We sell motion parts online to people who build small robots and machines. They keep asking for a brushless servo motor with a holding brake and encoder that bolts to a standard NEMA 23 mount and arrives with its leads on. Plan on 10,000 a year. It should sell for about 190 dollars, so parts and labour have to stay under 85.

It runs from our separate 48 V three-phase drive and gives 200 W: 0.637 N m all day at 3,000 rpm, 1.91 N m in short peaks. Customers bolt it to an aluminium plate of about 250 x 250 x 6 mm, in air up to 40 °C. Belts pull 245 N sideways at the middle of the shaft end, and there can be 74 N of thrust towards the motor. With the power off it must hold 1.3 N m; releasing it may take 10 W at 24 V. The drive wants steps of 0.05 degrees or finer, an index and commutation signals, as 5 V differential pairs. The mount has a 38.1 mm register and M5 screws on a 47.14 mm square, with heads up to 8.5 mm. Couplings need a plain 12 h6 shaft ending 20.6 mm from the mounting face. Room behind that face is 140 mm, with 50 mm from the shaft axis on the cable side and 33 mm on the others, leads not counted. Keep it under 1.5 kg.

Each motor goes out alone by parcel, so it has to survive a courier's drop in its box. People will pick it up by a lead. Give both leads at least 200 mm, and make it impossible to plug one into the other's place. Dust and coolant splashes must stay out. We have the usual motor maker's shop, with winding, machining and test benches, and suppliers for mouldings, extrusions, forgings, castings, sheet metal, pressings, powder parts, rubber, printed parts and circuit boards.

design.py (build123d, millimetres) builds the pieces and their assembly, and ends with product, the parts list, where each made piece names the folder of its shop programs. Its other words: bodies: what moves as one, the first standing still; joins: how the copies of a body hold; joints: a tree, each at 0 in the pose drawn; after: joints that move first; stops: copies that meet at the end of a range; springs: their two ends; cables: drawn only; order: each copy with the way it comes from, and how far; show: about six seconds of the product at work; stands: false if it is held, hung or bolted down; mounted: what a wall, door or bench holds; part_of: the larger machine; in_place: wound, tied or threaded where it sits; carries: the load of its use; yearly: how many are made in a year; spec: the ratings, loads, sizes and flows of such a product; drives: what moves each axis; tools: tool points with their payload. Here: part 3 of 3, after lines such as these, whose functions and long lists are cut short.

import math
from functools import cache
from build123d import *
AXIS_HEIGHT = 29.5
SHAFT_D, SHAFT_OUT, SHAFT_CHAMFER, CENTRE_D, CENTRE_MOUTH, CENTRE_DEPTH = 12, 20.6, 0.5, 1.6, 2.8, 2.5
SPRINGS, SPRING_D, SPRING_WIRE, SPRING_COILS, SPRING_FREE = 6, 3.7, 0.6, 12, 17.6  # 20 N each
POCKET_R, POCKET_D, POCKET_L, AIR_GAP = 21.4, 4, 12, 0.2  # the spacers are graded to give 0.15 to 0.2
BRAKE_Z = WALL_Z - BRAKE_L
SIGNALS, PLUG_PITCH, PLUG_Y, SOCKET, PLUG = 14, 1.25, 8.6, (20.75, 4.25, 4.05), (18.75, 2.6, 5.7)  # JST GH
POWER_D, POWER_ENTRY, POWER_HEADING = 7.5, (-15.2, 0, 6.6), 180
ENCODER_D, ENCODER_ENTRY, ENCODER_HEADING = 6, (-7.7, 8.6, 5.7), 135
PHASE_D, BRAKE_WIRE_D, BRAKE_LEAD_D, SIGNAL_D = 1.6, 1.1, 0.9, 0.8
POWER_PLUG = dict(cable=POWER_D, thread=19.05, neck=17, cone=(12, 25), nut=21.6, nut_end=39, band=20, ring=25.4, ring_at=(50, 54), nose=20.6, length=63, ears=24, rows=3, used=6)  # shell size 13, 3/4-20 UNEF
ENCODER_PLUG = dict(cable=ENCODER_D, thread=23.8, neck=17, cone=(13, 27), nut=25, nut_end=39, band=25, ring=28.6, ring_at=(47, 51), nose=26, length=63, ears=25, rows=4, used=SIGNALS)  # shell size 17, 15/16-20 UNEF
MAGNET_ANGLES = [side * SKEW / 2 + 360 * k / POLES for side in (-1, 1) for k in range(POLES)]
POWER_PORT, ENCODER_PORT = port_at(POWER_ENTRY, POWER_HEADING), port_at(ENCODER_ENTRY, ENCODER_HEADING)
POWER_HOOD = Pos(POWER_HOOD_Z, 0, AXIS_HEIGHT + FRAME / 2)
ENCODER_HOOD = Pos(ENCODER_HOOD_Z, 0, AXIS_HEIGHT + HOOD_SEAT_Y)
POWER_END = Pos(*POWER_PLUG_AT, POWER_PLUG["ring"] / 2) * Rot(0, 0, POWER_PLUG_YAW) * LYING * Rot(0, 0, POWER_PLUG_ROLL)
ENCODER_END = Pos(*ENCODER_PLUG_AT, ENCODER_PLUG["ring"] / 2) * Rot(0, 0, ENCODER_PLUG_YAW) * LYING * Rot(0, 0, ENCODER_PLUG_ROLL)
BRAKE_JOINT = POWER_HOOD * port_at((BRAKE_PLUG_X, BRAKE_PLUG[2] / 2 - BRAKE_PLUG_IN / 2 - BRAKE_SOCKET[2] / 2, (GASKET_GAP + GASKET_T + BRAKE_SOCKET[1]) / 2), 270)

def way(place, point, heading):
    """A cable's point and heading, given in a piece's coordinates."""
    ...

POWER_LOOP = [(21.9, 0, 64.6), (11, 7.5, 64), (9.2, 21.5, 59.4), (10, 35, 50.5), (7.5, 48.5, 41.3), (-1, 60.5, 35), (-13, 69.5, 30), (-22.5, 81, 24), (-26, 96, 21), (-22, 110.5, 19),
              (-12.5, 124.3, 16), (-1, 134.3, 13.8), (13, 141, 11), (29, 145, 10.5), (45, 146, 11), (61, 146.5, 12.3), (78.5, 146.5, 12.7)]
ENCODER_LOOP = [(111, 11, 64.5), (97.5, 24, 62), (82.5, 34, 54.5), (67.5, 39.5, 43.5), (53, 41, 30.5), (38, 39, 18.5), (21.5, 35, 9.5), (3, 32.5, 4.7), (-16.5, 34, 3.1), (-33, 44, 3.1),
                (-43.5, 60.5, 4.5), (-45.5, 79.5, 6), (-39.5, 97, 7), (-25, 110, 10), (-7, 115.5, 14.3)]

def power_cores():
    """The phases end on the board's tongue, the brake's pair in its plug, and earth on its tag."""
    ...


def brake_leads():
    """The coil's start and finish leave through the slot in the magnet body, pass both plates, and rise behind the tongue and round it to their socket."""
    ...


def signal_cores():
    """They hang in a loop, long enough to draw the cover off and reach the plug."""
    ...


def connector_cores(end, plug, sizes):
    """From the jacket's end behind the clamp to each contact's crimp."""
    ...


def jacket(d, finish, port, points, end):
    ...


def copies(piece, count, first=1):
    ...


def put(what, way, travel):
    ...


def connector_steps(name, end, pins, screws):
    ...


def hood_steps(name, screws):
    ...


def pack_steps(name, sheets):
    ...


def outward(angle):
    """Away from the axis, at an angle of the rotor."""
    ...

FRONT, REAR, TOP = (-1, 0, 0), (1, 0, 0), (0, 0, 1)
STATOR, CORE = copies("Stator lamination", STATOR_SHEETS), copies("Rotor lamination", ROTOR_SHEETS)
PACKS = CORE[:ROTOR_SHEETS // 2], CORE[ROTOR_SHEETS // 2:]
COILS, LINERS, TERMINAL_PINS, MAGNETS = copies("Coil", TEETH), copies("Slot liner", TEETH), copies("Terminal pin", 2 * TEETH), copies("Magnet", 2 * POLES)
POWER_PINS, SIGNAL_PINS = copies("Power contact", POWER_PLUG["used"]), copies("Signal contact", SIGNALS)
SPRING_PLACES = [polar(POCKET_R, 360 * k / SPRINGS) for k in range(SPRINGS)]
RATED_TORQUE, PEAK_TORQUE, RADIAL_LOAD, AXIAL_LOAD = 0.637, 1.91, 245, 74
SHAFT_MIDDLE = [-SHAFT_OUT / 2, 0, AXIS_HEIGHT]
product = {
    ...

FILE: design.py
    "springs": [{"copy": f"Brake spring-{k + 1}", "from": ["frame", [BRAKE_Z + POCKET_L, y, AXIS_HEIGHT + z]], "to": ["armature", [BRAKE_Z - AIR_GAP, y, AXIS_HEIGHT + z]]} for k, (y, z) in enumerate(SPRING_PLACES)],
    # Hot, 5.8 A give 0.637 N m and 18.9 A give 1.92; 5,000 rpm takes slight field weakening
    # The winding loses 28 W cold and 38 W hot: on a 250 x 250 x 6 aluminium plate in air of 40 C it runs at about 110 C, and the case at 85 C
    "drives": [{"joint": "shaft", "by": ["Coil-1", "Magnet-1"], "rated": RATED_TORQUE, "peak": PEAK_TORQUE, "speed": 3000 * 6, "brake": True}],
    "tools": [{"on": "Shaft-1", "at": SHAFT_MIDDLE, "payload_kg": 25}],
    "carries": [{"on": ["Shaft-1"], "newtons": RADIAL_LOAD}],
    # Rails, all from the separate drive, which also holds the fuses, the overload model, the stop circuit and the brake's suppressor:
    #   48 V three-phase, 5.8 A rated, 18.9 A for 3 s: power connector 1 to 3, three cores of 0.75 mm2, connection board, terminal pins, twelve coils in star
    #   24 V, 0.38 A: power connector 4 and 5, two cores of 0.25 mm2, brake plug and socket, two leads, brake coil
    #   earth: power connector 6, one core of 0.75 mm2, earth tag on the rear housing
    #   5 V, 0.2 A: encoder connector 1 and 2, board plug, encoder board and its emitter; A, B, Z, U, V and W return on 3 to 14 as RS-422 pairs
    "cables": [
        jacket(POWER_D, "#3c3e46 rubber", POWER_HOOD * POWER_PORT, POWER_LOOP, POWER_END),
        jacket(ENCODER_D, "glossy black plastic", ENCODER_HOOD * ENCODER_PORT, ENCODER_LOOP, ENCODER_END),
        *power_cores(), *brake_leads(), *signal_cores(),
        *connector_cores(POWER_END, POWER_PLUG, [PHASE_D] * 3 + [BRAKE_WIRE_D] * 2 + [PHASE_D]),
        *connector_cores(ENCODER_END, ENCODER_PLUG, [SIGNAL_D] * SIGNALS),
    ],
    # Both leads come with seal and crimp ring on, and are connected from outside before their hoods go on; the encoder's plug passes gasket and cover before it is plugged in
    "order": [
        {"put": ["Front housing-1"]},
        put(["Front bearing outer ring-1", "Front bearing inner ring-1"], REAR, 15), put("Circlip-1", REAR, 8), put(copies("Dowel", 2), REAR, 10),
        {"group": "rotor", "steps": [
            {"put": ["Shaft-1"]}, *pack_steps("front pack", PACKS[0]), *pack_steps("rear pack", PACKS[1]), put("Balance ring-1", REAR, 70),
            *[put(magnet, outward(angle), 10) for magnet, angle in zip(MAGNETS, MAGNET_ANGLES)],
            {"put": ["Magnet band-1"], "in_place": "wound"}, put("Key-1", outward(90), 10), put("Brake hub-1", REAR, 62)]},
        put("@rotor", REAR, 45), put("Shaft seal-1", FRONT, 25),
        {"group": "stator", "steps": [
            {"put": [STATOR[0]]}, *[put(sheet, REAR, 5) for sheet in STATOR[1:]], put(LINERS, REAR, 25), put("Insulator-1", FRONT, 8), put("Terminal insulator-1", REAR, 8),
            put(TERMINAL_PINS, REAR, 8), *[{"put": [coil], "in_place": "wound"} for coil in COILS], put("Connection board-1", REAR, 8)]},
        put("@stator", REAR, 95),
        {"group": "rear end", "steps": [
            {"put": ["Rear housing-1"]}, put(copies("Dowel", 2, 3), FRONT, 10),
            {"group": "brake", "steps": [  # a dummy hub centres the disc until the plate is screwed down
                {"put": ["Brake body-1"]}, put("Dowel-5", REAR, 10), put("Brake coil-1", FRONT, 20), put(copies("Brake spring", SPRINGS), FRONT, 15), put("Brake armature-1", FRONT, 10),
                put(copies("Brake spacer", 3), FRONT, 10), put("Friction disc-1", FRONT, 10), put("Brake plate-1", FRONT, 10), put(copies("Plate screw", 3), FRONT, 15)]},
            put("@brake", FRONT, 50), put(copies("Brake screw", 3), REAR, 25)]},
        put("@rear end", REAR, 70), put(copies("Tie screw", 4), REAR, 75),  # the shaft is turned until its hub enters the disc
        put(["Rear bearing outer ring-1", "Rear bearing inner ring-1"], REAR, 28), put("Wave washer-1", REAR, 20), put("Shim ring-1", REAR, 20), put("Rear circlip-1", REAR, 20),
        {"group": "encoder base", "steps": [{"put": ["Encoder base-1"]}, put("Emitter-1", REAR, 15)]},
        put("@encoder base", REAR, 15), put(copies("Base washer", 2), REAR, 15), put(copies("Base screw", 2), REAR, 20),
        # On a mandrel under a microscope the disc's track is centred within 0.005, and its index turned to the set screw, before its glue is cured
        {"group": "code wheel", "steps": [{"put": ["Disc hub-1"]}, put("Code disc-1", REAR, 5)]},
        put("@code wheel", REAR, 15), put("Hub screw-1", outward(90), 20),
        {"group": "encoder board", "steps": [{"put": ["Encoder board-1"]}, put("Board socket-1", REAR, 5)]},
        put("@encoder board", REAR, 8), put(copies("Board screw", 3), REAR, 12), put("Board plug-1", REAR, 10),
        put("Cover O-ring-1", REAR, 30), put("Encoder cover-1", REAR, 35), put(copies("Bonded washer", 4), REAR, 10), put(copies("Cover screw", 4), REAR, 45),
        put("Warning label-1", REAR, 10),
        put("Power gasket-1", TOP, 12), put("Earth tag-1", TOP, 12), put("Earth screw-1", TOP, 12),
        put("Brake socket-1", TOP, 10), put("Brake plug-1", way(BRAKE_JOINT, (0, 0, 0), (0, 0, 1))[2], 6), *hood_steps("Power", copies("Hood screw", 2)),
        put("Encoder gasket-1", TOP, 12), *hood_steps("Encoder", copies("Hood screw", 2, 3)),
        *connector_steps("Power", POWER_END, POWER_PINS, copies("Clamp screw", 2)), *connector_steps("Encoder", ENCODER_END, SIGNAL_PINS, copies("Clamp screw", 2, 3)),
    ],
    "show": [
        {"move": {"brake": AIR_GAP}, "seconds": 0.4}, {"move": {"shaft": 90}, "seconds": 0.7}, {"move": {"shaft": 180}, "seconds": 0.7},
        {"move": {"shaft": 1440}, "seconds": 2.2, "steady": True}, {"move": {"shaft": 0}, "seconds": 1.8}, {"move": {"brake": 0}, "seconds": 0.4},
    ],
    "spec": {
        "grams": 1300,
        "volts": 48, "watts": 200,
        "mates": [["Front housing-1", "NEMA 23"]],
        "loads": [{"on": "Shaft-1", "newtons": AXIAL_LOAD, "way": REAR, "at": [-SHAFT_OUT, 0, AXIS_HEIGHT]}, {"joint": "shaft", "newton_metres": PEAK_TORQUE}],
    },
}
